Hand-over after the visit to the metallurgy laboratory

They cut small metal specimens and need them embedded in hot-curing resin, so that they can be ground, polished and put under a microscope. They want an automatic hot mounting press for the bench: load it, close the cap, press start, and come back to a cooled mount. Other laboratories have the same need; we plan 300 a year.

**The mount**
- 30 mm diameter, to fit their polishing holders, and up to 18 mm high. Loose powder stands 2.7 times as high as the finished mount.
- At least 25 MPa on the resin, kept up while it cures and shrinks, and at least 140 °C in it.
- Out of the press at 70 °C or less. Three mounts an hour, handling included.
- 50,000 mounts in the machine's life.

**The place**
- A space 500 mm wide, 450 deep and 460 high, cap closed, rear fittings included, plug and hoses not.
- Two people carry it: 60 kg at most.
- 220 V 50 Hz through an IEC 60320 C14 inlet, 1.1 kW at most. No compressed air.
- Tap water up to 6 bar on a G3/4 thread; the drain hose has a 16 mm bore.
- Resin dust and splashed water are normal.

**The user**
- Opens and closes the cap by hand, quickly and without tools. It must not work loose under pressure.
- Holds the cap with bare hands after four mounts in a row: 60 °C at most on the grips.
- Must be safe if the heater's control sticks on. IEC 61010-1 applies.

**Money**
- 2,500 euro to build, and 40,000 euro for all tooling together.

---

**What the mount asks of the press**

The bore is 30 mm, an area of 707 mm². 25 MPa on it is 17.7 kN, so I design for 20 kN, or 28 MPa. Powder for an 18 mm mount stands 49 mm high; I leave 55 mm under the closed cap. The ram must also lift the mount to the mouth, which brings its working stroke to 106 mm.

**Pushing with 20 kN on a bench without air**

An air cylinder at 6 bar would need a 194 mm bore for 17.7 kN, and there is no air. Hydraulics need a pump, and oil beside a hot mould. A motor-driven screw needs only the mains.

A ball screw would run back under load and need a brake. A Tr20 x 4 trapezoidal screw has a lead angle of 4.0 degrees (4 mm in π x 18 mm), against a friction angle of about 7, so it holds by itself. With friction of 0.12 it takes 35 N m at 20 kN. The gears, 18 to 72 teeth, bring that to 9 N m at the motor, which is rated for 11 N m at 67 rpm. The ram then moves at 1.1 mm/s.

The bronze nut has 50 mm of thread: 12.5 turns of 113 mm² carry 14 MPa.

**Fitting it under 460 mm**

A 185 mm gearmotor in line below the screw would bring the machine to about 600 mm. It stands beside the screw instead. The ram is hollow, and at the bottom of its travel the screw reaches 87 mm into it; a solid ram would need that length again and bring the machine to 503 mm. The nut's body is 28.9 mm across, so it can follow the ram into the mould.

A crosshead on two columns keeps the nut from turning. Each column takes about 200 N sideways (35 N m over 180 mm).

**A closed ring for the force**

A C-frame would be open at the front, but its spine must stand clear of the mould's 40 mm foot radius. That means at least 0.8 kN m of bending, which tilts a punch with only 0.04 mm of play. Four 20 mm columns round the press axis pull straight. The M12 screws in their ends are the weakest section: 84 mm² each for 5 kN, or at most 59 MPa on top of the tightening.

Base and top plate are 20 mm steel. A 30 mm base would add 11 kg for two people to carry. The mould's foot presses up against the top plate through a mica washer, so its screws carry none of the pressing force.

**Following the resin as it shrinks**

The columns stretch only 0.015 mm at 20 kN, so they hardly follow shrinking resin. Two disc springs under the screw do. They are preloaded to about 6.5 kN and sink some 2 mm more at 20 kN; 0.1 mm of shrinkage should cost about 0.6 kN. Shims at the screw's lower end set the preload. A load cell above the springs tells the controller when to stop.

**A cap that opens in two turns**

The cap's thread sits in a 16 mm socket and, with the chamfers at both ends, is free after 13.5 mm of lift. With one start of 3 mm pitch that would take 4.5 turns; three starts free it in 1.5. The lead angle is still only 3.5 degrees, against a friction angle of about 6 even at a friction of 0.10, so pressure does not unscrew it. Three turns of flank, 219 mm² each, carry 30 MPa.

**Heat in the mount, not in the hands**

A 700 W band heater sits on a brass jacket round the mould. About 1 kg of brass and 0.5 kg of steel store 0.6 kJ/K, so 160 K takes 140 s, before losses, punches and resin.

Water against the hot mould itself would need seals at 180 °C. Instead it runs in a channel inside the jacket, 6 by 12 mm, closed by a brazed ring. The channel lies level with the mount's top and the upper punch's head. The ports lie below the heater.

Two waists slow the heat on its way up: the mould narrows to 38 mm and the upper punch to 14 mm. The phenolic handles sit on stainless studs. The housing's deck lies on a steel shield, 60 mm above the top plate.

Next to the cap I still expect about 90 °C on the handles, and 56 °C at 38 mm from the root. A plain 77 mm handle would be held on its hot half too. So each handle has a 36 mm collar at that place, which stops the fingers, and 96 mm beyond it for the hand. 250 N in the middle of the hand puts 25 N m on the M10 stud, about 470 MPa where A4-80 yields at 600. That covers a single hard pull only. Fatigue over 50,000 openings and closings, with the stud's tightening added, has to be worked out before release from the measured hand force; if it fails, the stud must be thicker.

**What 40,000 euro of tooling allows**

An injection tool for a shell 442 by 350 mm would take most of the budget. The housing carries no pressing force, so I mould it by rotation in flame-retardant PA6, with one 4 mm wall, draft and large radii, and rout the openings. Wide screw holes take up its scatter.

- Plates, crosshead, brackets and shield are laser-cut, then bored or bent. The rear panel is punched and powder-coated.
- Screw, nut, ram, columns and mould parts are turned from bar. Mould and punches are 420 stainless, hardened and ground where they rub.
- The gears are hobbed from case-hardening steel.
- Only the small phenolic cap parts and the rubber feet need press moulds.

**Bought parts and safe wiring**

I buy the gearmotor, load cell, thrust bearings, disc springs, heater, sensors, valve, hoses, 24 V supply, relay, screen and switches. A manual-reset cut-out opens the heater's circuit at 215 °C if the relay sticks. Main switch and emergency stop break both poles. A normally closed limit switch ends each way of travel; at the upper one the lower punch stands 1 mm above the mouth, where it can be wiped.

**Building it from the base up**

1. Feet, base bush, springs, seat, load cell, bearing, and screw with wheel; then the lower bearing, shims and end washer.
2. Columns, then the motor on its posts.
3. Crosshead, nut, ram and lower punch, run on to the screw.
4. Mould, top plate and jacket as one unit; then hoses, shield, limit switches and electrics.
5. The wired housing is lowered on and joined up through the rear window. Flange, side screws, cap and rear panel follow.

**Check against the brief**

- Mount: met. 30 mm bore, and 55 mm for 49 mm of powder.
- Automatic cycle: not shown. Motor, heater relay, valve and sensors are wired to the board, but the controller's sequence is not in the model and has to be proved on full cycles.
- Pressure: met by calculation, 28 MPa; holding it through the cure is to be tested.
- Temperature: to be tested. I expect about 158 °C at the cooler punch face with the jacket set to 180 °C.
- Three an hour at 70 °C or less: to be tested. Heating, five minutes' hold and cooling to 60 °C should take about 14 minutes, and ram travel just over 3 more.
- 50,000 mounts: to be tested. The disc springs should last an estimated 80,000; wear of the nut, punches and gearmotor is open, and so is fatigue of the handle studs.
- Space: met as drawn, 483 mm from the left side screws to the end of the right handle, 380 over drain spigot and emergency stop, 416 high, in 500 x 450 x 460.
- Mass: 52 kg planned of 60 allowed, met on paper; to be weighed.
- Power: met, 970 W of 1.1 kW. C14 inlet, G3/4 thread and 16 mm spigot: met. Tightness at 6 bar: to be tested.
- Cap: 1.5 turns and self-locking, met by calculation; hand force to be tested. Safety with a half-closed cap: missed. Nothing senses whether the cap is fully home, so the ram could push off a half-closed one. Before release, a safety switch at the mould flange must sense it and, while the cap is not home, keep the heater off and the motor at a current that just lifts a mount; that current has to be tested against a half-closed cap. The switch's place has to be worked out too: only 5 mm are free between flange and cap, and 4 mm between the shield and the hot jacket. The model does not yet have this switch, nor what it controls.
- Grips at 60 °C: to be tested. I expect 56 °C at the collar, where the hand begins, and less beyond it. The root, at about 90 °C next to the cap, can still be touched by mistake. This hazard stays open: the root needs a guard, or a hot-surface marking if IEC 61010-1 allows that here, and the model has neither.
- Dust and splashes, stuck heater control and IEC 61010-1: to be tested.
- Build cost and tooling: not costed. The screw that needs no brake serves the first, the rotationally moulded housing the second.

Trade-offs I accept:

- The load cell carries the preload too, so below 6.5 kN (9 MPa) only motor current shows the force.
- The motor's current limit alone allows 20 to 30 kN, depending on friction.
- At 40 kN I expect local yielding at an M5 hole in the top plate and at sharp turned corners.
- After 99 minutes at 200 °C the top plate may reach 95 °C, so I buy the cable clips with an adhesive for 120 °C.
- The motor driver runs hot, at an estimated 90 °C.
- The side screws pull the skirt in by about 1.3 mm.

design.py (build123d, millimetres) builds the pieces and their assembly, and ends with product, the parts list, where each made piece names the folder of its shop programs. Part 1 of 2:

FILE: design.py
"""Hot mounting press: a motor-driven screw ram in a heated, water-cooled 30 mm mould."""
from functools import cache
from math import acos, atan2, cos, degrees, hypot, pi, radians, sin, tan

from build123d import *


WIDTH, WALL, DRAFT, CORNER_R = 442, 4, 1, 16
DEPTH = 350
FOOT_H, SHOULDER_Z, LOW_DECK_Z, DECK_Z = 21, 275, 296, 326
SHOULDER_R, DECK_R, ROOT_R = 8, 8, 6
HUMP_W, HUMP_D, HUMP_Y, HUMP_DRAFT, HUMP_R = 386, 262, -20, 18, 28
STEP_X, STEP_LEAN, STEP_ROOT_R, STEP_TOP_R = -62, 28, 22, 14
FASCIA_Z, FASCIA_LEAN, FASCIA_R = 230, 25, 30  # sloping control face at the front
SIDE_SCREW_Y, SIDE_SCREW_Z, FLOAT_HOLE = 70, 31, 8  # the shell hangs by its deck, and wide holes for M5 take up its scatter

# Rear wall, measured from the middle of its lower edge
PANEL_AT, PANEL_W, PANEL_H, PANEL_T, PANEL_R = (38, 122), 272, 196, 1, 2
PANEL_PITCH, WINDOW = (130, 184), (240, 164, 8)
LOUVRE_L, LOUVRE_W, LOUVRE_H, LOUVRE_PITCH, LOUVRE_ROWS, LOUVRE_Y = 56, 8, 5, (137, 23), 5, 17.5
FUSE_AT, INLET_AT, VALVE_AT, DRAIN_AT = [(-154, height) for height in (214, 172, 113, 55)]
INLET_CUT, INLET_PITCH = (28, 20, 3), 40  # IEC 60320 C14
NOSE_D, NOSE_PITCH = 26.44, 1.814  # G3/4
DRAIN_AF, DRAIN_HEX_L, DRAIN_CONE_L, SPIGOT_D, SPIGOT_L, SPIGOT_BORE = 27, 8, 4, 16, 30, 11
DRAIN_THREAD, DRAIN_SHANK_L = (20, 1.5), 28  # two nuts lock the earth tag between them
BARB_D, BARB_L, BARB_BORE, HOSE_D, HOSE_BEND = 8, 22, 5.5, 13, 35
FOOT_D, FOOT_TOP_D, FOOT_SPACING = 44, 41, (368, 284)
FOOT_POCKET = (18, 12)

# Controls on the sloping face
SCREEN_AT, SCREEN_CUT, SCREEN_PITCH = (115, 0), (112, 66, 3), (124, 60)
KEYS_AT, MAINS_AT, STOP_AT, KEY_D, SWITCH_D = [(20, 17), (20, -17)], (-25, 0), (-80, 0), 16, 22

# Cap and flange
PRESS_AT = (83, -20)
FLANGE_D, FLANGE_T, FLANGE_R, FLANGE_BORE, FLANGE_PCD = 102, 6, 3, 50, 84
CAP_Z, COVER_D, COVER_TOP_D, COVER_SIDE, COVER_H, COVER_R = 337, 76, 73, 67, 79, 5
HANDLE_Z, HANDLE_SEAT, HANDLE_L, HANDLE_ROOT_D, HANDLE_MID_D, HANDLE_D, HANDLE_SWELL = 35, 36, 140, 17, 21.5, 19.5, 43
HANDLE_COLLAR = (36, 38, 44)  # diameter, from, to: keeps the fingers off the hot root; the mould parts here
NECK_D = 48
NECK_PITCH, NECK_STARTS, NECK_ROOT, NECK_TIP, CORE_BORE, CORE_ROOT = 3, 3, 44.5, 1.05, 45, 48.5  # Tr48 x 9 (P3)
NECK_LEAD = NECK_STARTS * NECK_PITCH

# Inside the cap
CORE_D, CORE_H, CORE_SOCKET, CORE_RELIEF, STEM_HOLE = 60, 53, 16, (49, 5), 12.5
STUD_L, STUD_OUT, STUD_TAP = 90, 22, 19
HANDLE_SPIGOT, SPIGOT_HOLE, CORE_FLAT, CORE_FLAT_D = 14, 14.5, 28.5, 16  # the handles tighten on the core, through the cover
UPPER_L, UPPER_LAND, UPPER_WAIST, UPPER_COLLAR = 50, 12, 14, (26, 5)  # the waist keeps the heat in the punch's head
STEM_D, STEM_L, WAVE_H = 12, 43, 1
CLIP_GROOVE = (9, CORE_H - CORE_SOCKET + WAVE_H, 1.15)  # DIN 6799 9
MOUTH_Z = CAP_Z + CORE_SOCKET

# Frame
PLATE_T, BASE_SIZE, TOP_SIZE = 20, (427, 335, 12), (148, 174, 16)
BASE_PADS = (431, 30, 3)  # the housing comes near the base only at its screws
COLUMN_D, COLUMN_SPACING, COLUMN_SEAT, COLUMN_TAP, BASE_BOLT_SINK = 20, (108, 144), 3, 28, (20, 10)
TOP_BORE, TOP_POCKET, MOTOR_NOTCH, DECK_HOLE = 55, (82, 7), 68, 64
SHIELD_W, SHIELD_T, SHIELD_HOLE, SHIELD_PITCH = 100, 4, 56, 60  # carries deck and flange, and keeps the heater's warmth off them
EARTHS, VENT_D = [(-62, -150), (172, -122), (-62, -125), (172, -95)], 10  # for inlet, supply, panel and drain, heater
BASE_Z = FOOT_H + PLATE_T

# Under the screw
DISC_D, DISC_BORE, DISC_T, DISC_H = 80, 41, 4, 5.8  # two disc springs, 6.2 high when free: 6.5 kN at rest, 2 mm further at 20 kN
DISC_POCKET, SEAT_FLANGE, SEAT_PILOT, SEAT_BORE = (80.6, 8), (56, 6.4), (40.6, 5), 27
CELL_D, CELL_H, CELL_SEAT = 50, 12, (50.2, 2)
THRUST_D, THRUST_H, END_WASHER_T = 35, 4, 8  # AXK 2035 between two AS 2035, one for each way
END_RECESS, SHIM_D, SHIM_BORE, SHIM_T = (20.2, 3), 16, 10, 1  # DIN 988; shims are chosen at assembly until the load cell reads 6 to 7 kN
DISC_Z = BASE_Z - DISC_POCKET[1]
CELL_Z = DISC_Z + 2 * DISC_H + SEAT_FLANGE[1] - CELL_SEAT[1]

# Drive, greased
RAM_FORCE = 20000  # N, 28 MPa on the resin
BORE, PUNCH_D, PUNCH_L, MOUNT_H = 30, 29.96, 16, 18
CHAMBER, SERVICE, OVERRUN = 55, PUNCH_L + 1, 1.5  # room for loose resin; lift above the mouth that frees the punch; from limit switch to hard stop
PROUD = 1  # the upper limit switch stops the punch's face so far above the mouth; the service lift lies beyond it
MODULE, WHEEL_TEETH, PINION_TEETH, BACKLASH, WHEEL_W, PINION_W = 2, 72, 18, 0.12, 15, 22
HUB_D, HUB_L, SHAFT_D, WHEEL_BORE, WHEEL_KEY, PINION_KEY = 30, 10, 14, 20, (6, 12.8), (5, 9.3)  # DIN 6885
KEYWAY_PLAY = 0.1  # the pinion slides on over the motor's key; its set screw then holds it
SCREW_D, LEAD, SCREW_ROOT, NUT_BORE, NUT_ROOT, THREAD_TIP = 20, 4, 15.5, 16, 20.5, 1.4  # Tr20 x 4
JOURNAL_D, COLLAR_D, COLLAR_T, RUN_OUT, THREAD_L = 19.98, 30, 4, (15, 7), 139
END_TAP, KEY_L, KEY_DEPTH = 16, 14, 3.5
NUT_D, NUT_H, NUT_FLANGE, NUT_PCD, NUT_SOCKET, NUT_RELIEF = 28.9, 62, (62, 10), 50, 12, (24.3, 2)  # it follows the ram into the bore
RAM_D, RAM_THREAD, RAM_SPIGOT, RAM_RUN_OUT, RAM_BORE, RAM_ROOF = 29, (24, 1), 10, 1.5, 20.5, 3
RAM_HEAD, RAM_NECK, T_SLOT, T_THROAT = (19, 4.5), (13, 4.5), (20, 5), (14, 3.5)  # the punch floats on the ram's head
CROSS_T, CROSS_R, CROSS_END_R, CROSS_BORE, BUSH_SEAT = 15, 36, 18, 29, 26
BUSH_D, BUSH_BORE, BUSH_L, BUSH_FLANGE, BUSH_SINK = 26.06, 20.1, 20, (30, 3), 30.5
MOTOR_D, MOTOR_L, MOTOR_PCD, MOTOR_SPIGOT = 63, 185, 52, 35
MOTOR_PLATE, MOTOR_PLATE_T, POST_SPACING = (64, 120, 10), 8, (30, 96)
POST_D, POST_BORE, POST_L, POST_SEAT = 16, 9, 46, 2  # seats at both ends fix the gears' centres
GEAR_CENTRES = MODULE * (WHEEL_TEETH + PINION_TEETH) / 2
MOTOR_AT, MOTOR_Z = (PRESS_AT[0] - GEAR_CENTRES, PRESS_AT[1]), BASE_Z + POST_L - 2 * POST_SEAT + MOTOR_PLATE_T
WHEEL_Z = CELL_Z + CELL_H + THRUST_H
JOURNAL_L, COLLAR_Z = WHEEL_Z + WHEEL_W - FOOT_H + THRUST_H + END_RECESS[1] - SHIM_T, WHEEL_Z + WHEEL_W + COLLAR_T
STROKE, LIFT = CHAMBER + UPPER_L + SERVICE + 2 * OVERRUN, CHAMBER - MOUNT_H + OVERRUN
NUT_Z, PUNCH_Z = COLLAR_Z + LIFT, MOUTH_Z - UPPER_L - MOUNT_H - PUNCH_L  # pressing a mount
RAM_L = PUNCH_Z + T_THROAT[1] + T_SLOT[1] - RAM_HEAD[1] - RAM_NECK[1] - NUT_Z - NUT_H
EJECT = STROKE - OVERRUN - SERVICE + PROUD  # the upper limit, measured from the lower hard stop
CROSS_SPAN, CROSS_ANGLE = hypot(*COLUMN_SPACING), degrees(atan2(COLUMN_SPACING[1], COLUMN_SPACING[0]))  # on two opposite columns

# Mould, measured from its lower end, and its jacket
MOULD_D, MOULD_FOOT, MOULD_PCD, MICA_T, MICA_BORE = 80, 8, 66, 3, 54
STEP_D, SEAT_D, SEAT_Z, WAIST_D, WAIST_L = 53, 49.95, 26, 38, 16  # the waist keeps the heat from the cap
JACKET_D, JACKET_BORE, JACKET_L, JACKET_COLLAR = 72, 50, 54, (82, 15)  # bedded on the mould in heat transfer paste
CHANNEL_D, CHANNEL_W, CHANNEL_DEPTH, RING_SEAT, RING_W = 61, 6, 15, (7, 3), 6.9
PORT_Z, PORT_TAP, PORT_DEPTH = JACKET_COLLAR[1] / 2, 8.5, (JACKET_COLLAR[0] - CHANNEL_D) / 2
HEATER_D, HEATER_L, WRAP_D, SENSOR_Z, SENSOR_L = 80, 38, 96, 28, 10
MOULD_Z = COLLAR_Z + STROKE + NUT_FLANGE[1] + CROSS_T
MOULD_L, TOP_Z = MOUTH_Z - MOULD_Z, MOULD_Z + MOULD_FOOT + MICA_T - TOP_POCKET[1]
COLUMN_L, SHIELD_SCREW_Z = TOP_Z - BASE_Z + 2 * COLUMN_SEAT, DECK_Z - WALL - TOP_Z - PLATE_T / 2  # the latter from the deck down
SHIELD_H = SHIELD_SCREW_Z + 9

# Brackets: width, height, foot, thickness, and the foot's holes
SWITCH_BRACKET, SWITCH_FEET, SWITCH_REACH = (60, 212, 36, 4), [(-20, 25), (20, 25)], 21
WALL_BRACKET, WALL_FEET, WALL_AT = (190, 190, 46, 2), [(-75, 38), (0, 38), (75, 38)], (65, -118)  # the electrics face the rear window
SWITCH_AT = (PRESS_AT[0] + COLUMN_SPACING[0] / 2, PRESS_AT[1] + COLUMN_SPACING[1] / 2 + CROSS_END_R + SWITCH_REACH)
ROLLER_D, ROLLER_PRESS = 11, 1.5  # set by the switches' nuts
SWITCH_HEIGHTS = [COLLAR_Z + NUT_FLANGE[1] - BASE_Z + z for z in (-OVERRUN, EJECT + CROSS_T + 2 * OVERRUN)]
BOARD_AT, BOARD, BOARD_T, BOARD_PITCH, STANDOFF_L = (-30, 146), (120, 76, 3), 1.6, (110, 66), 10
SUPPLY_AT, SUPPLY, SUPPLY_PITCH, RELAY_AT, RELAY_PITCH = (0, 56), (159, 97), (110, 50), (65, 146), 47.5
PORTS = {"valve": (-43, 32), "thermocouple": (-30, 32), "supply": (27, 32), "motor": (42, 32), "cell": (-51, 20), "up": (-53, 10), "down": (-53, 1),
         "low": (-53, -8), "high": (-53, -17), "screen": (-40, -31), "relay": (53, -20)}
TERMINALS = ("supply", "motor", "valve", "thermocouple")  # screw terminals; the other ports are plugs

# ISO metric screws: pitch, clearance hole
COARSE = {3: 0.5, 4: 0.7, 5: 0.8, 6: 1, 8: 1.25, 10: 1.5, 12: 1.75}
CLEAR = {3: 3.4, 4: 4.5, 5: 5.5, 6: 6.6, 8: 9, 10: 11, 12: 13.5}
LOCK = {4: (7.6, 4.4, 1.8), 6: (10.8, 6.5, 1.8), 12: (19.5, 13, 2)}  # wedge lock washers under screws with a short grip: outside, bore, height
SUNK = 2.24  # head of a countersunk screw, in diameters
EDGE = 0.5
CUT = Mode.SUBTRACT

REAR = Plane((0, -DEPTH / 2, FOOT_H), x_dir=(1, 0, 0), z_dir=(0, -1, tan(radians(DRAFT))))
FASCIA = Plane((0, 151, FASCIA_Z), x_dir=(-1, 0, 0), z_dir=(0, 1, tan(radians(FASCIA_LEAN))))
SIDE_X = WIDTH / 2 - (SIDE_SCREW_Z - FOOT_H) * tan(radians(DRAFT))


def grid(pitch, at=(0, 0), count=(2, 2)):
    return [(at[0] + pitch[0] * (i - (count[0] - 1) / 2), at[1] + pitch[1] * (j - (count[1] - 1) / 2))
            for i in range(count[0]) for j in range(count[1])]


def ring_of(pcd, count, start, at=(0, 0)):
    return [(at[0] + pcd / 2 * cos(a), at[1] + pcd / 2 * sin(a)) for a in (radians(start + 360 * k / count) for k in range(count))]


PANEL_SCREWS, LOUVRES = grid(PANEL_PITCH, count=(3, 2)), grid(LOUVRE_PITCH, (0, LOUVRE_Y), (2, LOUVRE_ROWS))
INSERTS, INLET_SCREWS = grid(PANEL_PITCH, PANEL_AT, (3, 2)), grid((INLET_PITCH, 0), INLET_AT, (2, 1))
SCREEN_SCREWS, SHIELD_SCREWS = grid(SCREEN_PITCH, SCREEN_AT), grid((SHIELD_PITCH, 2))  # the latter: x and side
FEET, COLUMNS, POSTS = grid(FOOT_SPACING), grid(COLUMN_SPACING, PRESS_AT), grid(POST_SPACING, MOTOR_AT)
FLANGE_SCREWS, MOULD_SCREWS = ring_of(FLANGE_PCD, 3, 90), ring_of(MOULD_PCD, 6, 30)
NUT_SCREWS, MOTOR_SCREWS, BUSHES = ring_of(NUT_PCD, 4, 45), ring_of(MOTOR_PCD, 4, 45), grid((CROSS_SPAN, 0), count=(2, 1))
DECK_SCREWS = ring_of(FLANGE_PCD, 3, 90, PRESS_AT)
BRACKET_SCREWS = [(SWITCH_AT[0] + x, SWITCH_AT[1] + y) for x, y in SWITCH_FEET] + [(WALL_AT[0] + x, WALL_AT[1] - y) for x, y in WALL_FEET]
STANDOFFS, SUPPLY_SCREWS, RELAY_SCREWS = grid(BOARD_PITCH, BOARD_AT), grid(SUPPLY_PITCH, SUPPLY_AT), grid((0, RELAY_PITCH), RELAY_AT, (1, 2))
VENTS = grid((18, 0), (0, 152), (17, 1)) + grid((18, 18), (-150, -20), (3, 4))  # let air in and leaks out
SIDE_SCREWS = [(side, y) for side in (-1, 1) for y in (-SIDE_SCREW_Y, SIDE_SCREW_Y)]


# Features

def rod(d, z0, z1, mode=Mode.ADD):
    with Locations((0, 0, (z0 + z1) / 2)):
        Cylinder(d / 2, abs(z1 - z0), mode=mode)


def block(w, h, z0, z1, at=(0, 0), mode=Mode.ADD):
    with Locations((*at, (z0 + z1) / 2)):
        Box(w, h, abs(z1 - z0), mode=mode)


def hexagon(af, z0, z1):
    add(Solid.extrude(Face(Wire.make_polygon([(*p, z0) for p in ring_of(af / cos(pi / 6), 6, 0)])), (0, 0, z1 - z0)))


def facing(point, way):
    return Plane(point, z_dir=way).location


def rim(part, d, z):
    """The circular edge of this diameter at this height."""
    return [e for e in part.edges().filter_by(GeomType.CIRCLE) if abs(2 * e.radius - d) < 0.01 and abs(e.arc_center.Z - z) < 0.01]


def tapped(d, depth):
    """A blind thread going down from the current place, drilled three pitches deeper."""
    rod(d, -depth, 0, CUT)
    rod(round(d - COARSE[d], 1), -depth - 3 * COARSE[d], 0, CUT)


def countersunk(d, depth):
    CounterSinkHole(CLEAR[d] / 2, SUNK * d / 2, depth, 90)


def thread_groove(root, crest, z0, count, pitch=LEAD, starts=1, tip=THREAD_TIP):
    """Cuts so many turns of a right-hand 30 degree trapezoidal groove; the first starts on +x at z0."""
    mouth, lead = tip / 2 + abs(crest - root) / 2 * tan(radians(15)), starts * pitch
    corners = [(root, -tip / 2), (crest, -mouth), (crest, mouth), (root, tip / 2)]
    section = Face(Wire.make_polygon([(d / 2, 0, z) for d, z in corners]))
    turn = Solid.sweep(section, Wire([Edge.make_helix(lead, lead, root / 2)]), is_frenet=True)
    for k in range(count):
        add(Pos(0, 0, z0 + k * pitch) * turn, mode=CUT)


def gear_outline(teeth):
    """20 degree involute teeth, the first on +x."""
    pitch = MODULE * teeth / 2
    base, root, tip = pitch * cos(radians(20)), pitch - 1.25 * MODULE, pitch + MODULE
    involute = lambda r: tan(acos(min(base / r, 1))) - acos(min(base / r, 1))
    half = lambda r: (pi * MODULE / 2 - BACKLASH) / (2 * pitch) + involute(pitch) - involute(r)
    foot, edges = root + 0.42 * MODULE, []
    for k in range(teeth):
        at = lambda r, angle: Vector(r, 0).rotate(Axis.Z, degrees(angle) + 360 * k / teeth)
        heel = (half(foot) + 3 * pi / teeth) / 4
        for side in (-1, 1):
            edges.append(Edge.make_spline([at(r, side * half(r)) for r in (foot, (foot + pitch) / 2, pitch, pitch + MODULE / 2, tip)]))
            edges.append(Edge.make_tangent_arc(at(root, side * heel), at(1, side * (heel - pi / 2)), at(foot, side * half(foot))))
        edges.append(Edge.make_three_point_arc(at(tip, -half(tip)), at(tip, 0), at(tip, half(tip))))
        edges.append(Edge.make_three_point_arc(at(root, heel), at(root, pi / teeth), at(root, 2 * pi / teeth - heel)))
    return Face(Wire(edges))


def bracket(width, height, foot, t, feet, holes):
    """An angle with its back on y = 0 and its foot toward -y; holes are (x, z, d) in the upright."""
    with BuildPart() as part:
        with BuildSketch(Plane.YZ) as section:
            Polygon((0, 0), (0, height), (-t, height), (-t, t), (-foot, t), (-foot, 0), align=None)
            fillet(section.vertices().sort_by_distance((-t, t, 0))[0], t)
            fillet(section.vertices().sort_by_distance((0, 0, 0))[0], 2 * t)
        extrude(amount=width / 2, both=True)
        fillet(part.edges().filter_by(Axis.Y).group_by(Axis.Z)[-1] + part.edges().filter_by(Axis.Z).group_by(Axis.Y)[0], 2 * t)
        with Locations([(x, -y) for x, y in feet]):
            rod(CLEAR[6], 0, t, CUT)
        for x, z, d in holes:
            with Locations(Plane.XZ.location * Pos(x, z)):
                rod(d, 0, t, CUT)
    return part.part


# Housing

@cache
def housing_form():
    """The outer body: a drafted box with a sloping face, and a stepped hump on it."""
    with BuildPart() as hump:
        with BuildSketch(Plane.XY.offset(SHOULDER_Z)):
            with Locations((0, HUMP_Y)):
                RectangleRounded(HUMP_W, HUMP_D, HUMP_R)
        extrude(amount=DECK_Z - SHOULDER_Z + DECK_R, taper=HUMP_DRAFT)
        with BuildSketch(Plane.XZ) as deck:
            crest = STEP_X + (DECK_Z - LOW_DECK_Z) * tan(radians(STEP_LEAN))
            Polygon((-WIDTH, 0), (WIDTH, 0), (WIDTH, DECK_Z), (crest, DECK_Z), (STEP_X, LOW_DECK_Z), (-WIDTH, LOW_DECK_Z), align=None)
            fillet(deck.vertices().sort_by_distance((STEP_X, LOW_DECK_Z, 0))[0], STEP_ROOT_R)
            fillet(deck.vertices().sort_by_distance((crest, DECK_Z, 0))[0], STEP_TOP_R)
        extrude(amount=DEPTH, both=True, mode=Mode.INTERSECT)
        top = [f for f in hump.faces() if f.bounding_box().min.Z > SHOULDER_Z + 1]
        fillet([e for e in hump.edges() if sum(e in f.edges() for f in top) == 1], DECK_R)
    with BuildPart() as part:
        with BuildSketch(Plane.XY.offset(FOOT_H)):
            Rectangle(WIDTH, DEPTH)
        extrude(amount=SHOULDER_Z - FOOT_H, taper=DRAFT)
        split(bisect_by=FASCIA, keep=Keep.BOTTOM)
        fillet(part.edges().filter_by(Axis.X).filter_by_position(Axis.Z, FOOT_H + 1, SHOULDER_Z - 1), FASCIA_R)
        fillet([e for e in part.edges().filter_by_position(Axis.Z, FOOT_H + 1, SHOULDER_Z - 1) if abs(e.center().X) > 1], CORNER_R)
        fillet(part.edges().group_by(Axis.Z)[-1], SHOULDER_R)
        add(hump.part)
        shoulder = part.faces().filter_by(Plane.XY).filter_by_position(Axis.Z, SHOULDER_Z - 1, SHOULDER_Z + 1)[0]
        fillet(shoulder.inner_wires()[0].edges(), ROOT_R)
    return part.part


def housing_shell():
    with BuildPart() as part:
        add(housing_form())
        offset(amount=-WALL, openings=part.faces().sort_by(Axis.Z)[0])
    return part.part


# Openings of each face: rounded rectangles (place, size), and round holes (places, diameter)
OPENINGS = {
    "rear": (REAR, [(PANEL_AT, WINDOW), (INLET_AT, INLET_CUT)],
             [(INSERTS, 5), (INLET_SCREWS, CLEAR[3]), ([FUSE_AT], 12.5), ([VALVE_AT], 27), ([DRAIN_AT], 20.5)]),
    "fascia": (FASCIA, [(SCREEN_AT, SCREEN_CUT)], [(SCREEN_SCREWS, CLEAR[3]), (KEYS_AT, KEY_D + 0.5), ([MAINS_AT, STOP_AT], SWITCH_D + 0.5)]),
    "deck": (Plane.XY.offset(DECK_Z), [], [(DECK_SCREWS, FLOAT_HOLE), ([PRESS_AT], DECK_HOLE)]),
}


def make_housing():
    with BuildPart() as part:
        add(housing_shell())
        for plane, windows, holes in OPENINGS.values():
            with BuildSketch(plane):
                for at, size in windows:
                    with Locations(at):
                        RectangleRounded(*size)
                for places, d in holes:
                    with Locations(places):
                        Circle(d / 2)
            extrude(amount=WALL + 1, both=True, mode=CUT)
        with Locations([facing((side * SIDE_X, y, SIDE_SCREW_Z), (side, 0, 0)) for side, y in SIDE_SCREWS]):
            rod(FLOAT_HOLE, -WALL - 1, 1, CUT)
    return part.part

def louvre(z):
    """The hood of a louvre standing on z, open toward -y."""
    l, w, h = LOUVRE_L / 2, LOUVRE_W / 2, LOUVRE_H
    with BuildPart() as hood:
        with BuildSketch(Plane.YZ):
            Polygon((-w, z), (w, z), (-w, z + h), align=None)
        extrude(amount=l, both=True)
        with BuildSketch(Plane.XZ):
            Polygon((-l, z), (l, z), (l - h, z + h), (h - l, z + h), align=None)
        extrude(amount=w, both=True, mode=Mode.INTERSECT)
    return hood.part


def make_rear_panel():
    with BuildPart() as part:
        with BuildSketch():
            RectangleRounded(PANEL_W, PANEL_H, PANEL_R)
            with Locations(PANEL_SCREWS):
                Circle(CLEAR[4] / 2, mode=CUT)
        extrude(amount=PANEL_T)
        with Locations(LOUVRES):
            add(HOODS[0])
            add(HOODS[1], mode=CUT)
    return part.part


HOODS = louvre(PANEL_T), louvre(0)

def make_foot():
    with BuildPart() as part:
        Cone(FOOT_D / 2, FOOT_TOP_D / 2, FOOT_H, align=(Align.CENTER, Align.CENTER, Align.MIN))
        fillet(rim(part, FOOT_D, 0), 2)
        rod(FOOT_POCKET[0], 0, FOOT_POCKET[1], CUT)
        rod(CLEAR[8], 0, FOOT_H, CUT)
    return part.part


def make_drain_fitting():
    d, back = DRAIN_THREAD[0], -DRAIN_SHANK_L
    with BuildPart() as part:
        with BuildSketch(Plane.XZ):
            Polygon(*[(dia / 2, z) for dia, z in DRAIN_INSIDE[::-1] + DRAIN_OUTSIDE], (0, SPIGOT_L), (0, back - BARB_L), align=None)
        revolve(axis=Axis.Z)
        with BuildSketch(Plane.XY.offset(back - BARB_L)):
            RegularPolygon(DRAIN_AF / 2, 6, major_radius=False)
        extrude(amount=2 * (SPIGOT_L + BARB_L), mode=Mode.INTERSECT)
        rod(BARB_BORE, back - BARB_L, SPIGOT_L, CUT)
        rod(SPIGOT_BORE, 0, SPIGOT_L, CUT)
    return part.part


# Outlines (diameter, z) of the drain fitting on each side of the wall: thread and hose tail, hexagon and spigot
DRAIN_INSIDE = [(32, 0), (20, 0), (20, 1 - DRAIN_SHANK_L), (18, -DRAIN_SHANK_L), (BARB_D, -DRAIN_SHANK_L), (BARB_D, 6 - DRAIN_SHANK_L - BARB_L),
                (BARB_D + 0.8, 5 - DRAIN_SHANK_L - BARB_L), (BARB_D - 0.6, -DRAIN_SHANK_L - BARB_L)]
DRAIN_OUTSIDE = [(32, DRAIN_HEX_L - 1.5), (DRAIN_AF - 0.5, DRAIN_HEX_L), (DRAIN_AF - 3, DRAIN_HEX_L), (SPIGOT_D, DRAIN_HEX_L + DRAIN_CONE_L),
                 (SPIGOT_D, SPIGOT_L - 6), (SPIGOT_D + 1, SPIGOT_L - 5), (SPIGOT_D - 1, SPIGOT_L)]


# Cap

def make_mould_flange():
    with BuildPart() as part:
        rod(FLANGE_D, 0, FLANGE_T)
        fillet(rim(part, FLANGE_D, FLANGE_T), FLANGE_R)
        rod(FLANGE_BORE, 0, FLANGE_T, CUT)
        chamfer(rim(part, FLANGE_BORE, FLANGE_T) + rim(part, FLANGE_D, 0), EDGE)
        with Locations([(*at, FLANGE_T) for at in FLANGE_SCREWS]):
            countersunk(5, FLANGE_T)
    return part.part


def cover_blank():
    """The cover as moulded; its ledge sits on the core."""
    seat, ledge, roof = CORE_D / 2 + 0.1, CORE_D / 2 - 2, COVER_SIDE - 5
    with BuildPart() as part:
        with BuildSketch(Plane.XZ) as section:
            with BuildLine():
                Polyline((ledge - 0.3, roof), (ledge, CORE_H), (seat, CORE_H), (seat + 0.6, 0), (COVER_D / 2, 0), (COVER_TOP_D / 2, COVER_SIDE))
                TangentArc((0, COVER_H), (COVER_TOP_D / 2, COVER_SIDE), tangent=(1, 0))
                Line((0, COVER_H), (0, COVER_H - 8))
                TangentArc((0, COVER_H - 8), (ledge - 0.3, roof), tangent=(1, 0))
            make_face()
            fillet(section.vertices().sort_by_distance((COVER_TOP_D / 2, COVER_SIDE, 0))[0], COVER_R)
            fillet(section.vertices().sort_by_distance((COVER_D / 2, 0, 0))[0], 1.5)
        revolve(axis=Axis.Z)
    return part.part


def make_cap_cover():
    with BuildPart() as part:
        add(cover_blank())
        with Locations([facing((0, 0, HANDLE_Z), (side, 0, 0)) for side in (-1, 1)]):
            rod(SPIGOT_HOLE, 0, COVER_D, CUT)
            rod(HANDLE_ROOT_D + 1, HANDLE_SEAT, COVER_D, CUT)
    return part.part


def make_handle():
    with BuildPart() as part:
        with BuildSketch(Plane.XZ) as section:
            with BuildLine():
                side = Line((HANDLE_D / 2, HANDLE_L), (HANDLE_MID_D / 2, HANDLE_SWELL))
                TangentArc(side @ 1, (HANDLE_ROOT_D / 2, 0), tangent=side % 1)
                Polyline((HANDLE_ROOT_D / 2, 0), (0, 0), (0, HANDLE_L), side @ 0)
            make_face()
            fillet(section.vertices().sort_by_distance(side @ 0)[0], 2)
        revolve(axis=Axis.Z)
        d, z0, z1 = HANDLE_COLLAR
        rod(d, z0, z1)
        fillet(rim(part, d, z0) + rim(part, d, z1), 2)
        Cone(HANDLE_SPIGOT / 2 - 0.1, HANDLE_SPIGOT / 2, HANDLE_SEAT - CORE_FLAT, align=(Align.CENTER, Align.CENTER, Align.MAX))
        rod(10, -STUD_OUT, STUD_L - STUD_OUT, CUT)  # moulded round the stud
    return part.part


def make_cap_core():
    with BuildPart() as part:
        rod(CORE_D, 0, CORE_SOCKET)
        rod(CORE_BORE, 0, CORE_SOCKET, CUT)
        chamfer(rim(part, CORE_BORE, 0), 2)
        rod(CORE_RELIEF[0], CORE_SOCKET - CORE_RELIEF[1], CORE_SOCKET, CUT)
        thread_groove(CORE_ROOT, CORE_BORE - 0.4, CORE_START, 8, NECK_PITCH, NECK_STARTS, NECK_TIP)
        rod(CORE_D, CORE_SOCKET, CORE_H)
        chamfer(rim(part, CORE_D, 0) + rim(part, CORE_D, CORE_H), 1)
        rod(STEM_HOLE, 0, CORE_H, CUT)
        with Locations([facing((side * CORE_D / 2, 0, HANDLE_Z), (side, 0, 0)) for side in (-1, 1)]):
            rod(CORE_FLAT_D, CORE_FLAT - CORE_D / 2, 0, CUT)
            rod(10, -STUD_TAP, 0, CUT)
            rod(10 - COARSE[10], -CORE_D / 2, 0, CUT)
    return part.part


CORE_START = -NECK_LEAD - 1
NECK_START = MOULD_L - CORE_SOCKET + CORE_START - 2.5 * NECK_PITCH  # the cap comes home with its handles along x


def make_upper_punch():
    """z = 0 is the shoulder that bears on the cap core."""
    with BuildPart() as part:
        rod(PUNCH_D, -UPPER_L, UPPER_LAND - UPPER_L)
        rod(UPPER_WAIST, -UPPER_L, 0)
        rod(UPPER_COLLAR[0], -UPPER_COLLAR[1], 0)
        rod(STEM_D, 0, STEM_L)
        chamfer(rim(part, STEM_D, STEM_L) + rim(part, UPPER_COLLAR[0], 0), EDGE)
        d, z, w = CLIP_GROOVE
        rod(STEM_D, z, z + w, CUT)
        rod(d, z, z + w)
    return part.part


# Frame

def make_base_plate():
    with BuildPart() as part:
        with BuildSketch():
            RectangleRounded(*BASE_SIZE)
            with Locations(grid((0, 2 * SIDE_SCREW_Y), count=(1, 2))):
                RectangleRounded(*BASE_PADS)
        extrude(amount=PLATE_T)
        with Locations((*PRESS_AT, PLATE_T)):
            CounterBoreHole(BUSH_SEAT / 2, DISC_POCKET[0] / 2, DISC_POCKET[1])
            rod(BUSH_SINK, -PLATE_T, BUSH_FLANGE[1] - PLATE_T, CUT)
        with Locations([(*at, PLATE_T) for at in COLUMNS]):
            CounterBoreHole(CLEAR[12] / 2, COLUMN_D / 2, COLUMN_SEAT)
            rod(BASE_BOLT_SINK[0], -PLATE_T, BASE_BOLT_SINK[1] - PLATE_T, CUT)
        with Locations([(*at, PLATE_T) for at in POSTS]):
            rod(POST_D, -POST_SEAT, 0, CUT)
        for places, d in ((FEET + POSTS, 8), (VENTS, VENT_D)):
            with Locations(places):
                rod(d, 0, PLATE_T, CUT)
        for places, d, depth in BASE_TAPS:
            with Locations([(*at, PLATE_T) for at in places]):
                tapped(d, depth)
        with Locations([facing((side * BASE_PADS[0] / 2, y, SIDE_SCREW_Z - FOOT_H), (side, 0, 0)) for side, y in SIDE_SCREWS]):
            tapped(5, SIDE_TAP)
    return part.part


BASE_TAPS, SIDE_TAP = [(BRACKET_SCREWS, 6, 12), (EARTHS, 4, 10)], 13


def make_top_plate():
    with BuildPart() as part:
        with BuildSketch():
            RectangleRounded(*TOP_SIZE)
            Circle(TOP_BORE / 2, mode=CUT)
            with Locations((-GEAR_CENTRES, 0)):
                Circle(MOTOR_NOTCH / 2, mode=CUT)
        extrude(amount=PLATE_T)
        rod(TOP_POCKET[0], 0, TOP_POCKET[1], CUT)
        with Locations(grid(COLUMN_SPACING)):
            rod(CLEAR[12], 0, PLATE_T, CUT)
            rod(COLUMN_D, 0, COLUMN_SEAT, CUT)
        with Locations(MOULD_SCREWS):
            rod(5, 0, PLATE_T, CUT)
        with Locations([facing((x, side * TOP_SIZE[1] / 2, PLATE_T / 2), (0, side, 0)) for x, side in SHIELD_SCREWS]):
            tapped(5, 10)
    return part.part


def make_heat_shield():
    """A channel that straddles the top plate; z = 0 bears on the deck."""
    t, inside = SHIELD_T, TOP_SIZE[1] / 2
    with BuildPart() as part:
        with BuildSketch(Plane.YZ) as section:
            Polygon((0, 0), (inside + t, 0), (inside + t, SHIELD_H), (inside, SHIELD_H), (inside, t), (0, t), align=None)
            fillet(section.vertices().sort_by_distance((inside, t, 0))[0], t)
            fillet(section.vertices().sort_by_distance((inside + t, 0, 0))[0], 2 * t)
            mirror(about=Plane.YZ)
        extrude(amount=SHIELD_W / 2, both=True)
        fillet(part.edges().filter_by(Axis.Y).group_by(Axis.Z)[-1], 2 * t)
        rod(SHIELD_HOLE, 0, t, CUT)
        with Locations(FLANGE_SCREWS):
            rod(5, 0, t, CUT)
        with Locations([facing((x, side * inside, SHIELD_SCREW_Z), (0, side, 0)) for x, side in SHIELD_SCREWS]):
            rod(CLEAR[5], 0, t, CUT)
    return part.part


def make_column():
    with BuildPart() as part:
        rod(COLUMN_D, 0, COLUMN_L)
        chamfer(part.edges().filter_by(GeomType.CIRCLE), EDGE)
        with Locations(Pos(0, 0, COLUMN_L), Rot(180, 0, 0)):
            tapped(12, COLUMN_TAP)
    return part.part


# Mould

def make_mould_cylinder():
    waist = SEAT_Z + JACKET_L
    with BuildPart() as part:
        rod(NECK_D, waist + WAIST_L, MOULD_L)
        chamfer(rim(part, NECK_D, MOULD_L), 2)
        thread_groove(NECK_ROOT, NECK_D + 0.4, NECK_START, 12, NECK_PITCH, NECK_STARTS, NECK_TIP)
        rod(WAIST_D, waist, waist + WAIST_L)
        rod(SEAT_D, SEAT_Z, waist)
        rod(STEP_D, MOULD_FOOT, SEAT_Z)
        rod(MOULD_D, 0, MOULD_FOOT)
        rod(BORE, 0, MOULD_L, CUT)
        chamfer(rim(part, BORE, 0) + rim(part, BORE, MOULD_L), 1)
        chamfer(rim(part, MOULD_D, 0), EDGE)
        with Locations([facing((*at, 0), (0, 0, -1)) for at in MOULD_SCREWS]):
            countersunk(5, MOULD_FOOT)
    return part.part


def make_water_jacket():
    """Water enters the collar at the rear, rises to the channel round the mount, and comes down to leave at the front."""
    collar, collar_h = JACKET_COLLAR
    with BuildPart() as part:
        rod(collar, 0, collar_h)
        rod(JACKET_D, 0, JACKET_L)
        chamfer(rim(part, collar, 0) + rim(part, collar, collar_h) + rim(part, JACKET_D, JACKET_L), EDGE)
        for w, depth in ((CHANNEL_W, CHANNEL_DEPTH), RING_SEAT):
            with BuildSketch(Plane.XY.offset(JACKET_L)):
                Circle((CHANNEL_D + w) / 2)
                Circle((CHANNEL_D - w) / 2, mode=CUT)
            extrude(amount=-depth, mode=CUT)
        with Locations(RISERS):
            rod(RISER_D, PORT_Z, JACKET_L, CUT)
        with Locations([facing((0, side * collar / 2, PORT_Z), (0, side, 0)) for side in (-1, 1)]):
            rod(10, -PORT_TAP, 0, CUT)  # M10 x 1 for the hose tails
            rod(9, -PORT_DEPTH, 0, CUT)
        with Locations([facing((0, 0, z), way) for z, way in JACKET_TAPS]):
            rod(6, 0, collar, CUT)
        rod(JACKET_BORE, 0, JACKET_L, CUT)
    return part.part


RISERS, RISER_D = ring_of(CHANNEL_D, 2, 90), 5.8
SENSOR_WAYS = [Vector(1, 0, 0).rotate(Axis.Z, angle) for angle in (225, 0)]  # thermocouple, cut-out
JACKET_TAPS = [(SENSOR_Z, way) for way in SENSOR_WAYS] + [(PORT_Z, Vector(1, 0, 0))]  # M6; the last for the set screw


def make_jacket_ring():
    return sleeve(CHANNEL_D + RING_W, CHANNEL_D - RING_W, 0, RING_SEAT[1])


def make_lower_punch():
    """The bore keeps it on the ram's head; lifted clear for service, it slides off toward +x."""
    with BuildPart() as part:
        rod(PUNCH_D, 0, PUNCH_L)
        chamfer(rim(part, PUNCH_D, 0), EDGE)
        for (w, h), z in ((T_THROAT, 0), (T_SLOT, T_THROAT[1])):
            rod(w, z, z + h, CUT)
            block(BORE, w, z, z + h, (-BORE / 2, 0), CUT)
    return part.part


# Drive

def make_ram():
    """z = 0 is the shoulder that bears on the lead nut; the screw reaches up inside."""
    d, neck = RAM_THREAD[0], RAM_L + RAM_NECK[1]
    with BuildPart() as part:
        rod(d, -RAM_SPIGOT, 0)
        rod(RAM_D, 0, RAM_L)
        rod(RAM_NECK[0], RAM_L, neck)
        rod(RAM_HEAD[0], neck, neck + RAM_HEAD[1])
        chamfer(rim(part, d, -RAM_SPIGOT) + rim(part, RAM_D, RAM_L) + rim(part, RAM_HEAD[0], neck + RAM_HEAD[1]), EDGE)
        rod(RAM_BORE, -RAM_SPIGOT, RAM_DRILLED, CUT)
        with Locations((0, 0, RAM_DRILLED)):
            Cone(RAM_BORE / 2, 0, RAM_L - RAM_ROOF - RAM_DRILLED, align=(Align.CENTER, Align.CENTER, Align.MIN), mode=CUT)
    return part.part


RAM_DRILLED = RAM_L - RAM_ROOF - RAM_BORE / 2 * tan(radians(20))


def make_spring_seat():
    """z = 0 bears on the upper disc spring."""
    (flange, top), (pilot, pilot_l) = SEAT_FLANGE, SEAT_PILOT
    with BuildPart() as part:
        rod(flange, 0, top)
        rod(pilot, -pilot_l, 0)
        chamfer(rim(part, pilot, -pilot_l) + rim(part, flange, top), EDGE)
        rod(CELL_SEAT[0], top - CELL_SEAT[1], top, CUT)
        rod(SEAT_BORE, -pilot_l, top, CUT)
    return part.part


def make_end_washer():
    """z = 0 bears on the lower thrust bearing; the recess takes the shims and the screw's end."""
    with BuildPart() as part:
        rod(THRUST_D, 0, END_WASHER_T)
        chamfer(rim(part, THRUST_D, END_WASHER_T), EDGE)
        rod(END_RECESS[0], 0, END_RECESS[1], CUT)
        with Locations((0, 0, END_WASHER_T)):
            countersunk(8, END_WASHER_T)
    return part.part


def make_lead_screw():
    """z = 0 is the underside of the collar."""
    top, (neck, neck_l) = COLLAR_T + THREAD_L, RUN_OUT
    with BuildPart() as part:
        rod(JOURNAL_D, -JOURNAL_L, 0)
        rod(COLLAR_D, 0, COLLAR_T)
        rod(neck, COLLAR_T, top)
        rod(SCREW_D, COLLAR_T + neck_l, top)
        chamfer(rim(part, SCREW_D, top), 2.4)
        chamfer(rim(part, JOURNAL_D, -JOURNAL_L), 1)
        with Locations(facing((0, 0, -JOURNAL_L), (0, 0, -1))):
            tapped(8, END_TAP)
        with BuildSketch(Plane.YZ.offset(JOURNAL_D / 2 - KEY_DEPTH)):
            with Locations((0, -WHEEL_W / 2)):
                SlotOverall(KEY_L, WHEEL_KEY[0], rotation=90)
        extrude(amount=JOURNAL_D, mode=CUT)
        thread_groove(SCREW_ROOT, SCREW_D + 0.4, SCREW_START, THREAD_L // LEAD + 1)
    return part.part


SCREW_START = COLLAR_T + 3
NUT_START = (SCREW_START + LEAD / 2 - COLLAR_T - LIFT + LEAD * CROSS_ANGLE / 360) % LEAD - 2 * LEAD


def make_lead_nut():
    floor = NUT_H - NUT_SOCKET
    with BuildPart() as part:
        rod(NUT_FLANGE[0], 0, NUT_FLANGE[1])
        rod(NUT_D, 0, NUT_H)
        chamfer(rim(part, NUT_FLANGE[0], 0), EDGE)
        rod(NUT_BORE, 0, NUT_H, CUT)
        rod(RAM_THREAD[0], floor, NUT_H, CUT)
        rod(NUT_RELIEF[0], floor, floor + NUT_RELIEF[1], CUT)
        with Locations(NUT_SCREWS):
            rod(6, 0, NUT_FLANGE[1], CUT)
        thread_groove(NUT_ROOT, NUT_BORE - 0.4, NUT_START, floor // LEAD + 3)
    return part.part


def make_crosshead():
    lean = degrees(acos((CROSS_R - CROSS_END_R) / (CROSS_SPAN / 2)))
    waist, end = Vector(CROSS_R, 0).rotate(Axis.Z, lean), Vector(CROSS_END_R, 0).rotate(Axis.Z, lean) + BUSHES[1]
    with BuildPart() as part:
        with BuildSketch():
            Polygon((0, 0), (waist.X, -waist.Y), (end.X, -end.Y), end, waist, align=None)
            with Locations(BUSHES[1]):
                Circle(CROSS_END_R)
            mirror(about=Plane.YZ)
            Circle(CROSS_R)
        extrude(amount=CROSS_T)
        for places, d in (([(0, 0)], CROSS_BORE), (BUSHES, BUSH_SEAT)):
            with Locations(places):
                rod(d, 0, CROSS_T, CUT)
        with Locations([(*at, CROSS_T) for at in NUT_SCREWS]):
            countersunk(6, CROSS_T)
    return part.part

def make_guide_bush():
    """z = 0 is the underside of its flange."""
    end = BUSH_FLANGE[1] - BUSH_L
    with BuildPart() as part:
        rod(BUSH_FLANGE[0], 0, BUSH_FLANGE[1])
        rod(BUSH_D, end, 0)
        rod(BUSH_BORE, end, BUSH_L, CUT)
        chamfer(rim(part, BUSH_D, end) + rim(part, BUSH_BORE, end), EDGE)
    return part.part


def make_gear_wheel():
    with BuildPart() as part:
        extrude(gear_outline(WHEEL_TEETH), WHEEL_W, dir=(0, 0, 1))
        rod(WHEEL_BORE, 0, WHEEL_W, CUT)
        chamfer(rim(part, WHEEL_BORE, WHEEL_W), EDGE)
        block(WHEEL_KEY[1], WHEEL_KEY[0], 0, WHEEL_W, (WHEEL_KEY[1] / 2, 0), CUT)
    return part.part


def make_pinion():
    with BuildPart() as part:
        extrude(gear_outline(PINION_TEETH), PINION_W, dir=(0, 0, 1))
        rod(HUB_D, -HUB_L, 0)
        chamfer(rim(part, HUB_D, -HUB_L), EDGE)
        rod(SHAFT_D, -HUB_L, PINION_W, CUT)
        block(PINION_KEY[1], PINION_KEY[0] + KEYWAY_PLAY, -HUB_L, PINION_W, (PINION_KEY[1] / 2, 0), CUT)
        with Locations(facing((0, 0, -HUB_L / 2), (-1, 0, 0))):
            rod(5, 0, HUB_D, CUT)
    return part.part

def make_motor_plate():
    with BuildPart() as part:
        with BuildSketch():
            RectangleRounded(*MOTOR_PLATE)
            Circle(MOTOR_SPIGOT / 2, mode=CUT)
            with Locations(grid(POST_SPACING)):
                Circle(CLEAR[8] / 2, mode=CUT)
        extrude(amount=MOTOR_PLATE_T)
        with Locations(grid(POST_SPACING)):
            rod(POST_D, 0, POST_SEAT, CUT)
        with Locations([facing((*at, 0), (0, 0, -1)) for at in MOTOR_SCREWS]):
            countersunk(5, MOTOR_PLATE_T)
    return part.part


def make_motor_post():
    with BuildPart() as part:
        rod(POST_D, 0, POST_L)
        chamfer(part.edges().filter_by(GeomType.CIRCLE), EDGE)
        rod(POST_BORE, 0, POST_L, CUT)
    return part.part


# Electrics

SWITCH_HOLES = [(0, z, 12.5) for z in SWITCH_HEIGHTS]
WALL_HOLES = [(*at, 4.2) for at in STANDOFFS] + [(*at, CLEAR[4]) for at in SUPPLY_SCREWS + RELAY_SCREWS]


def make_switch_bracket():
    return bracket(*SWITCH_BRACKET, SWITCH_FEET, SWITCH_HOLES)


def make_electrics_bracket():
    return bracket(*WALL_BRACKET, WALL_FEET, WALL_HOLES)


def make_control_board():
    with BuildPart() as part:
        with BuildSketch():
            RectangleRounded(*BOARD)
            with Locations(grid(BOARD_PITCH)):
                Circle(1.6, mode=CUT)
        extrude(amount=BOARD_T)
    return part.part


# Bought parts, to their catalogue's main sizes; barbs, lugs and straps are left off

def sleeve(d, bore, z0, z1):
    with BuildPart() as part:
        rod(d, z0, z1)
        if bore:
            rod(bore, z0, z1, CUT)
    return part.part


@cache
def cap_screw(d, length):
    with BuildPart() as part:
        rod({4: 7, 5: 8.5, 6: 10, 8: 13, 12: 18}[d], 0, d)
        rod(d, -length, 0)
        with BuildSketch(Plane.XY.offset(d)):
            RegularPolygon(0.4 * d, 6, major_radius=False)
        extrude(amount=-d / 2, mode=CUT)
    return part.part


@cache
def sunk_screw(d, length):
    with BuildPart() as part:
        Cone(d / 2, SUNK * d / 2, (SUNK - 1) * d / 2, align=(Align.CENTER, Align.CENTER, Align.MAX))
        rod(d, -length, 0)
        with BuildSketch():
            RegularPolygon(0.3 * d, 6, major_radius=False)
        extrude(amount=-0.45 * d, mode=CUT)
    return part.part


@cache
def pan_screw(d, length):
    head, height = {3: (5.6, 2.4), 4: (8, 3.1)}[d]
    with BuildPart() as part:
        rod(head, 0, height)
        fillet(rim(part, head, height), 0.55 * height)
        rod(d, -length, 0)
        for w, h in ((1.1 * d, d / 4), (d / 4, 1.1 * d)):
            block(w, h, height / 3, height, mode=CUT)
    return part.part


@cache
def make_housing_screw():
    with BuildPart() as part:
        rod(9, 0, 2.7)
        fillet(rim(part, 9, 2.7), 1.6)
        rod(11.8, 0, 1)
        rod(5, -16, 0)
        with BuildSketch(Plane.XY.offset(2.7)):
            RegularPolygon(1.5, 6, major_radius=False)
        extrude(amount=-2, mode=CUT)
    return part.part


@cache
def nut(d):
    af, height = {3: (5.5, 4), 4: (7, 3.2), 5: (8, 4.7), 12: (18, 6), 16: (24, 8), 20: (30, 10), 22: (27, 4)}[d]
    with BuildPart() as part:
        hexagon(af, 0, height)
        rod(d, 0, height, CUT)
    return part.part


@cache
def lock_washer(d):
    outside, bore, height = LOCK[d]
    return sleeve(outside, bore, 0, height)


def circlip(d, groove, t, gap):
    with BuildPart() as part:
        rod(d, 0, t)
        rod(groove, 0, t, CUT)
        block(d, gap, 0, t, (d / 2, 0), CUT)
    return part.part


def make_disc_spring():
    """Its inner rim bears on z = 0."""
    r, big = DISC_BORE / 2, DISC_D / 2
    with BuildPart() as part:
        with BuildSketch(Plane.XZ):
            Polygon((r, 0), (r + 1, 0), (big, DISC_H - DISC_T), (big, DISC_H), (big - 1, DISC_H), (r, DISC_T), align=None)
        revolve(axis=Axis.Z)
    return part.part


def make_key():
    with BuildPart() as part:
        with BuildSketch(Plane.YZ):
            SlotOverall(KEY_L, WHEEL_KEY[0], rotation=90)
        extrude(amount=WHEEL_KEY[0])
    return part.part


def make_mica_washer():
    with BuildPart() as part:
        rod(MOULD_D, 0, MICA_T)
        rod(MICA_BORE, 0, MICA_T, CUT)
        with Locations(MOULD_SCREWS):
            rod(CLEAR[5], 0, MICA_T, CUT)
    return part.part


def make_gearmotor():
    with BuildPart() as part:
        rod(MOTOR_D, 0, MOTOR_L)
        fillet(rim(part, MOTOR_D, MOTOR_L), 4)
        rod(MOTOR_SPIGOT, -3, 0)
        rod(SHAFT_D + 0.1, -3, 20, CUT)
        with Locations(MOTOR_SCREWS):
            rod(5, 0, 12, CUT)
        with Locations(grid((0, 20), (-15, 0), (1, 2))):
            block(6, 1, MOTOR_L, MOTOR_L + 6)
    return part.part


def make_motor_shaft():
    with BuildPart() as part:
        rod(SHAFT_D, -40, 20)
        block(PINION_KEY[0], PINION_KEY[0], -37, -12, (PINION_KEY[1] - 0.3 - PINION_KEY[0] / 2, 0))
    return part.part


def make_band_heater():
    """z = 0 is level with the holes for the sensors."""
    z0 = HEATER_Z
    with BuildPart() as part:
        rod(HEATER_D, z0, z0 + HEATER_L)
        block(13, 16, z0, z0 + HEATER_L, (0, HEATER_D / 2 + 5))
        rod(JACKET_D, z0, z0 + HEATER_L, CUT)
        block(5, HEATER_D, z0, z0 + HEATER_L, (0, HEATER_D / 2), CUT)
        with Locations(HEATER_SCREW):
            rod(CLEAR[5], -10, 10, CUT)
        with Locations([facing((0, 0, 0), way) for way in SENSOR_WAYS]):
            rod(10, 0, HEATER_D, CUT)
        with Locations(HEATER_POSTS):
            rod(5, -1, 14)
    return part.part


def make_heater_wrap():
    with BuildPart() as part:
        rod(WRAP_D, HEATER_Z, HEATER_Z + HEATER_L)
        rod(HEATER_D, HEATER_Z, HEATER_Z + HEATER_L, CUT)
        block(32, WRAP_D, HEATER_Z, HEATER_Z + HEATER_L, (0, WRAP_D / 2), CUT)
        with Locations([facing((0, 0, 0), way) for way in SENSOR_WAYS] + HEATER_POSTS):
            rod(8, -2, WRAP_D, CUT)
    return part.part


HEATER_Z = JACKET_COLLAR[1] - SENSOR_Z
HEATER_SCREW = facing((0, HEATER_D / 2 + 7, HEATER_Z + HEATER_L / 2), (1, 0, 0))
HEATER_POSTS = [Rot(0, 0, angle) * facing((HEATER_D / 2, 0, z), (1, 0, 0)) for angle, z in ((-32, 14), (-54, 4), (-32, -6))]  # live, neutral, earth


def stem_sensor(head_d, head_l):
    """An M6 stem in the jacket's wall; its shoulder bears on the skin at z = 0."""
    with BuildPart() as part:
        rod(6, -SENSOR_L, 0)
        rod(8, 0, 13)
        hexagon(10, 13, 17)
        rod(head_d, 17, 17 + head_l)
    return part.part


def make_limit_switch():
    with BuildPart() as part:
        rod(12, -8, 24)
        rod(8.2, -8, 2, CUT)
        with Locations(grid((7, 0), count=(2, 1))):
            block(0.8, 4, 24, 28)
    return part.part


def make_switch_plunger():
    """Its roller stands in the way of the crosshead's end."""
    axle = ROLLER_D / 2 - SWITCH_REACH - ROLLER_PRESS
    with BuildPart() as part:
        rod(8, axle + 2, -1)
        with Locations(facing((0, 0, axle), (1, 0, 0))):
            rod(ROLLER_D, -2, 2)
    return part.part


def make_hose_tail():
    with BuildPart() as part:
        rod(10, -8, 0)
        block(12, 12, 0, 17)
        with Locations(facing((0, 0, 11), (1, 0, 0))):
            rod(BARB_D, 0, 8 + BARB_L)
            rod(BARB_BORE, 0, 8 + BARB_L, CUT)
        rod(BARB_BORE, -8, 11 + BARB_BORE / 2, CUT)
    return part.part


def hose(*corners):
    with BuildPart() as part:
        with BuildLine() as path:
            FilletPolyline(*corners, radius=HOSE_BEND)
        with BuildSketch(Plane(corners[0], z_dir=corners[1] - corners[0])):
            Circle(HOSE_D / 2)
            Circle(BARB_D / 2 - 0.1, mode=CUT)
        sweep(path=path.line)
    return part.part


def make_hose_clip():
    with BuildPart() as part:
        rod(HOSE_D + 1.2, -3.5, 3.5)
        block(5, 4, -3.5, 3.5, (0, HOSE_D / 2 + 1.5))
        rod(HOSE_D - 0.4, -3.5, 3.5, CUT)
    return part.part


def make_valve():
    """z = 0 is the outside of the wall; the outlet's elbow points inward."""
    with BuildPart() as part:
        rod(NOSE_D, -36, 16)
        rod(36, -WALL - 3, -WALL)
        block(30, 34, -66, -36)
        with Locations(grid((12, 0), (0, 10), (2, 1))):
            block(1, 6, -73, -66)
        with Locations(facing((0, 0, -24), (1, 0, 0))):
            block(12, 12, 0, VALVE_OUTLET + 6)
            rod(BARB_BORE, 0, VALVE_OUTLET + BARB_BORE / 2, CUT)
        with Locations((VALVE_OUTLET, 0, -24)):
            rod(BARB_D, -8 - BARB_L, -6)
            rod(BARB_BORE, -8 - BARB_L, 0, CUT)
        for d, z0, z1 in ((19, -8, 16), (7, -16, -8), (18, -32, -16), (10.2, -52, -32)):
            rod(d, z0, z1, CUT)
    return part.part


VALVE_OUTLET = 28


def make_strainer():
    with BuildPart() as part:
        rod(19, -8, 14)
        rod(17, -8, 14, CUT)
        rod(18, 6, 6.5)
        with Locations([at for at in grid((2, 2), count=(8, 8)) if hypot(*at) < 7.5]):
            block(1.5, 1.5, 6, 6.5, mode=CUT)  # gauze
        block(18, 1.5, 6, 14)
    return part.part


def make_mains_inlet():
    with BuildPart() as part:
        with BuildSketch() as flange:
            Polygon((-28, 0), (-13, -11), (13, -11), (28, 0), (13, 11), (-13, 11), align=None)
            fillet([v for v in flange.vertices() if abs(v.Y) < 1], 4.5)
            with Locations(grid((INLET_PITCH, 0), count=(2, 1))):
                Circle(CLEAR[3] / 2, mode=CUT)
        extrude(amount=3)
        with BuildSketch():
            RectangleRounded(INLET_CUT[0] - 0.6, INLET_CUT[1] - 0.6, INLET_CUT[2])
        extrude(amount=-17)
        with BuildSketch(Plane.XY.offset(3)) as mouth:
            Rectangle(24.5, 16.5)
            chamfer(mouth.vertices().group_by(Axis.Y)[-1], 4.5)
        extrude(amount=-17, mode=CUT)
        with Locations(INLET_PINS):
            block(2, 4, -17, 0, mode=CUT)
    return part.part


INLET_PINS = [(-7, -2), (7, -2), (0, 2)]  # live, neutral, earth of IEC 60320 C14, seen from outside


def panel_part(head_d, head_h, d, length, socket, poles=1):
    """A one-hole panel fitting with two tags a pole behind; z = 0 is the outside of the wall."""
    with BuildPart() as part:
        rod(head_d, 0, head_h)
        fillet(rim(part, head_d, head_h), 1)
        rod(d, -length, 0)
        rod(socket, -10, head_h, CUT)
        with Locations(grid((7, 10), count=(2, poles))):
            block(0.8, 4, -length - 6, -length)
    return part.part


def knob(d, z0, z1, stem, floor):
    with BuildPart() as part:
        rod(d, z0, z1)
        fillet(rim(part, d, z1), (z1 - z0) / 3)
        rod(stem, floor, z0)
    return part.part


def make_fuse_cap():
    with BuildPart() as part:
        add(knob(12.5, 4, 7, 8, -10))
        rod(9.5, 6.5, 7, CUT)
    return part.part
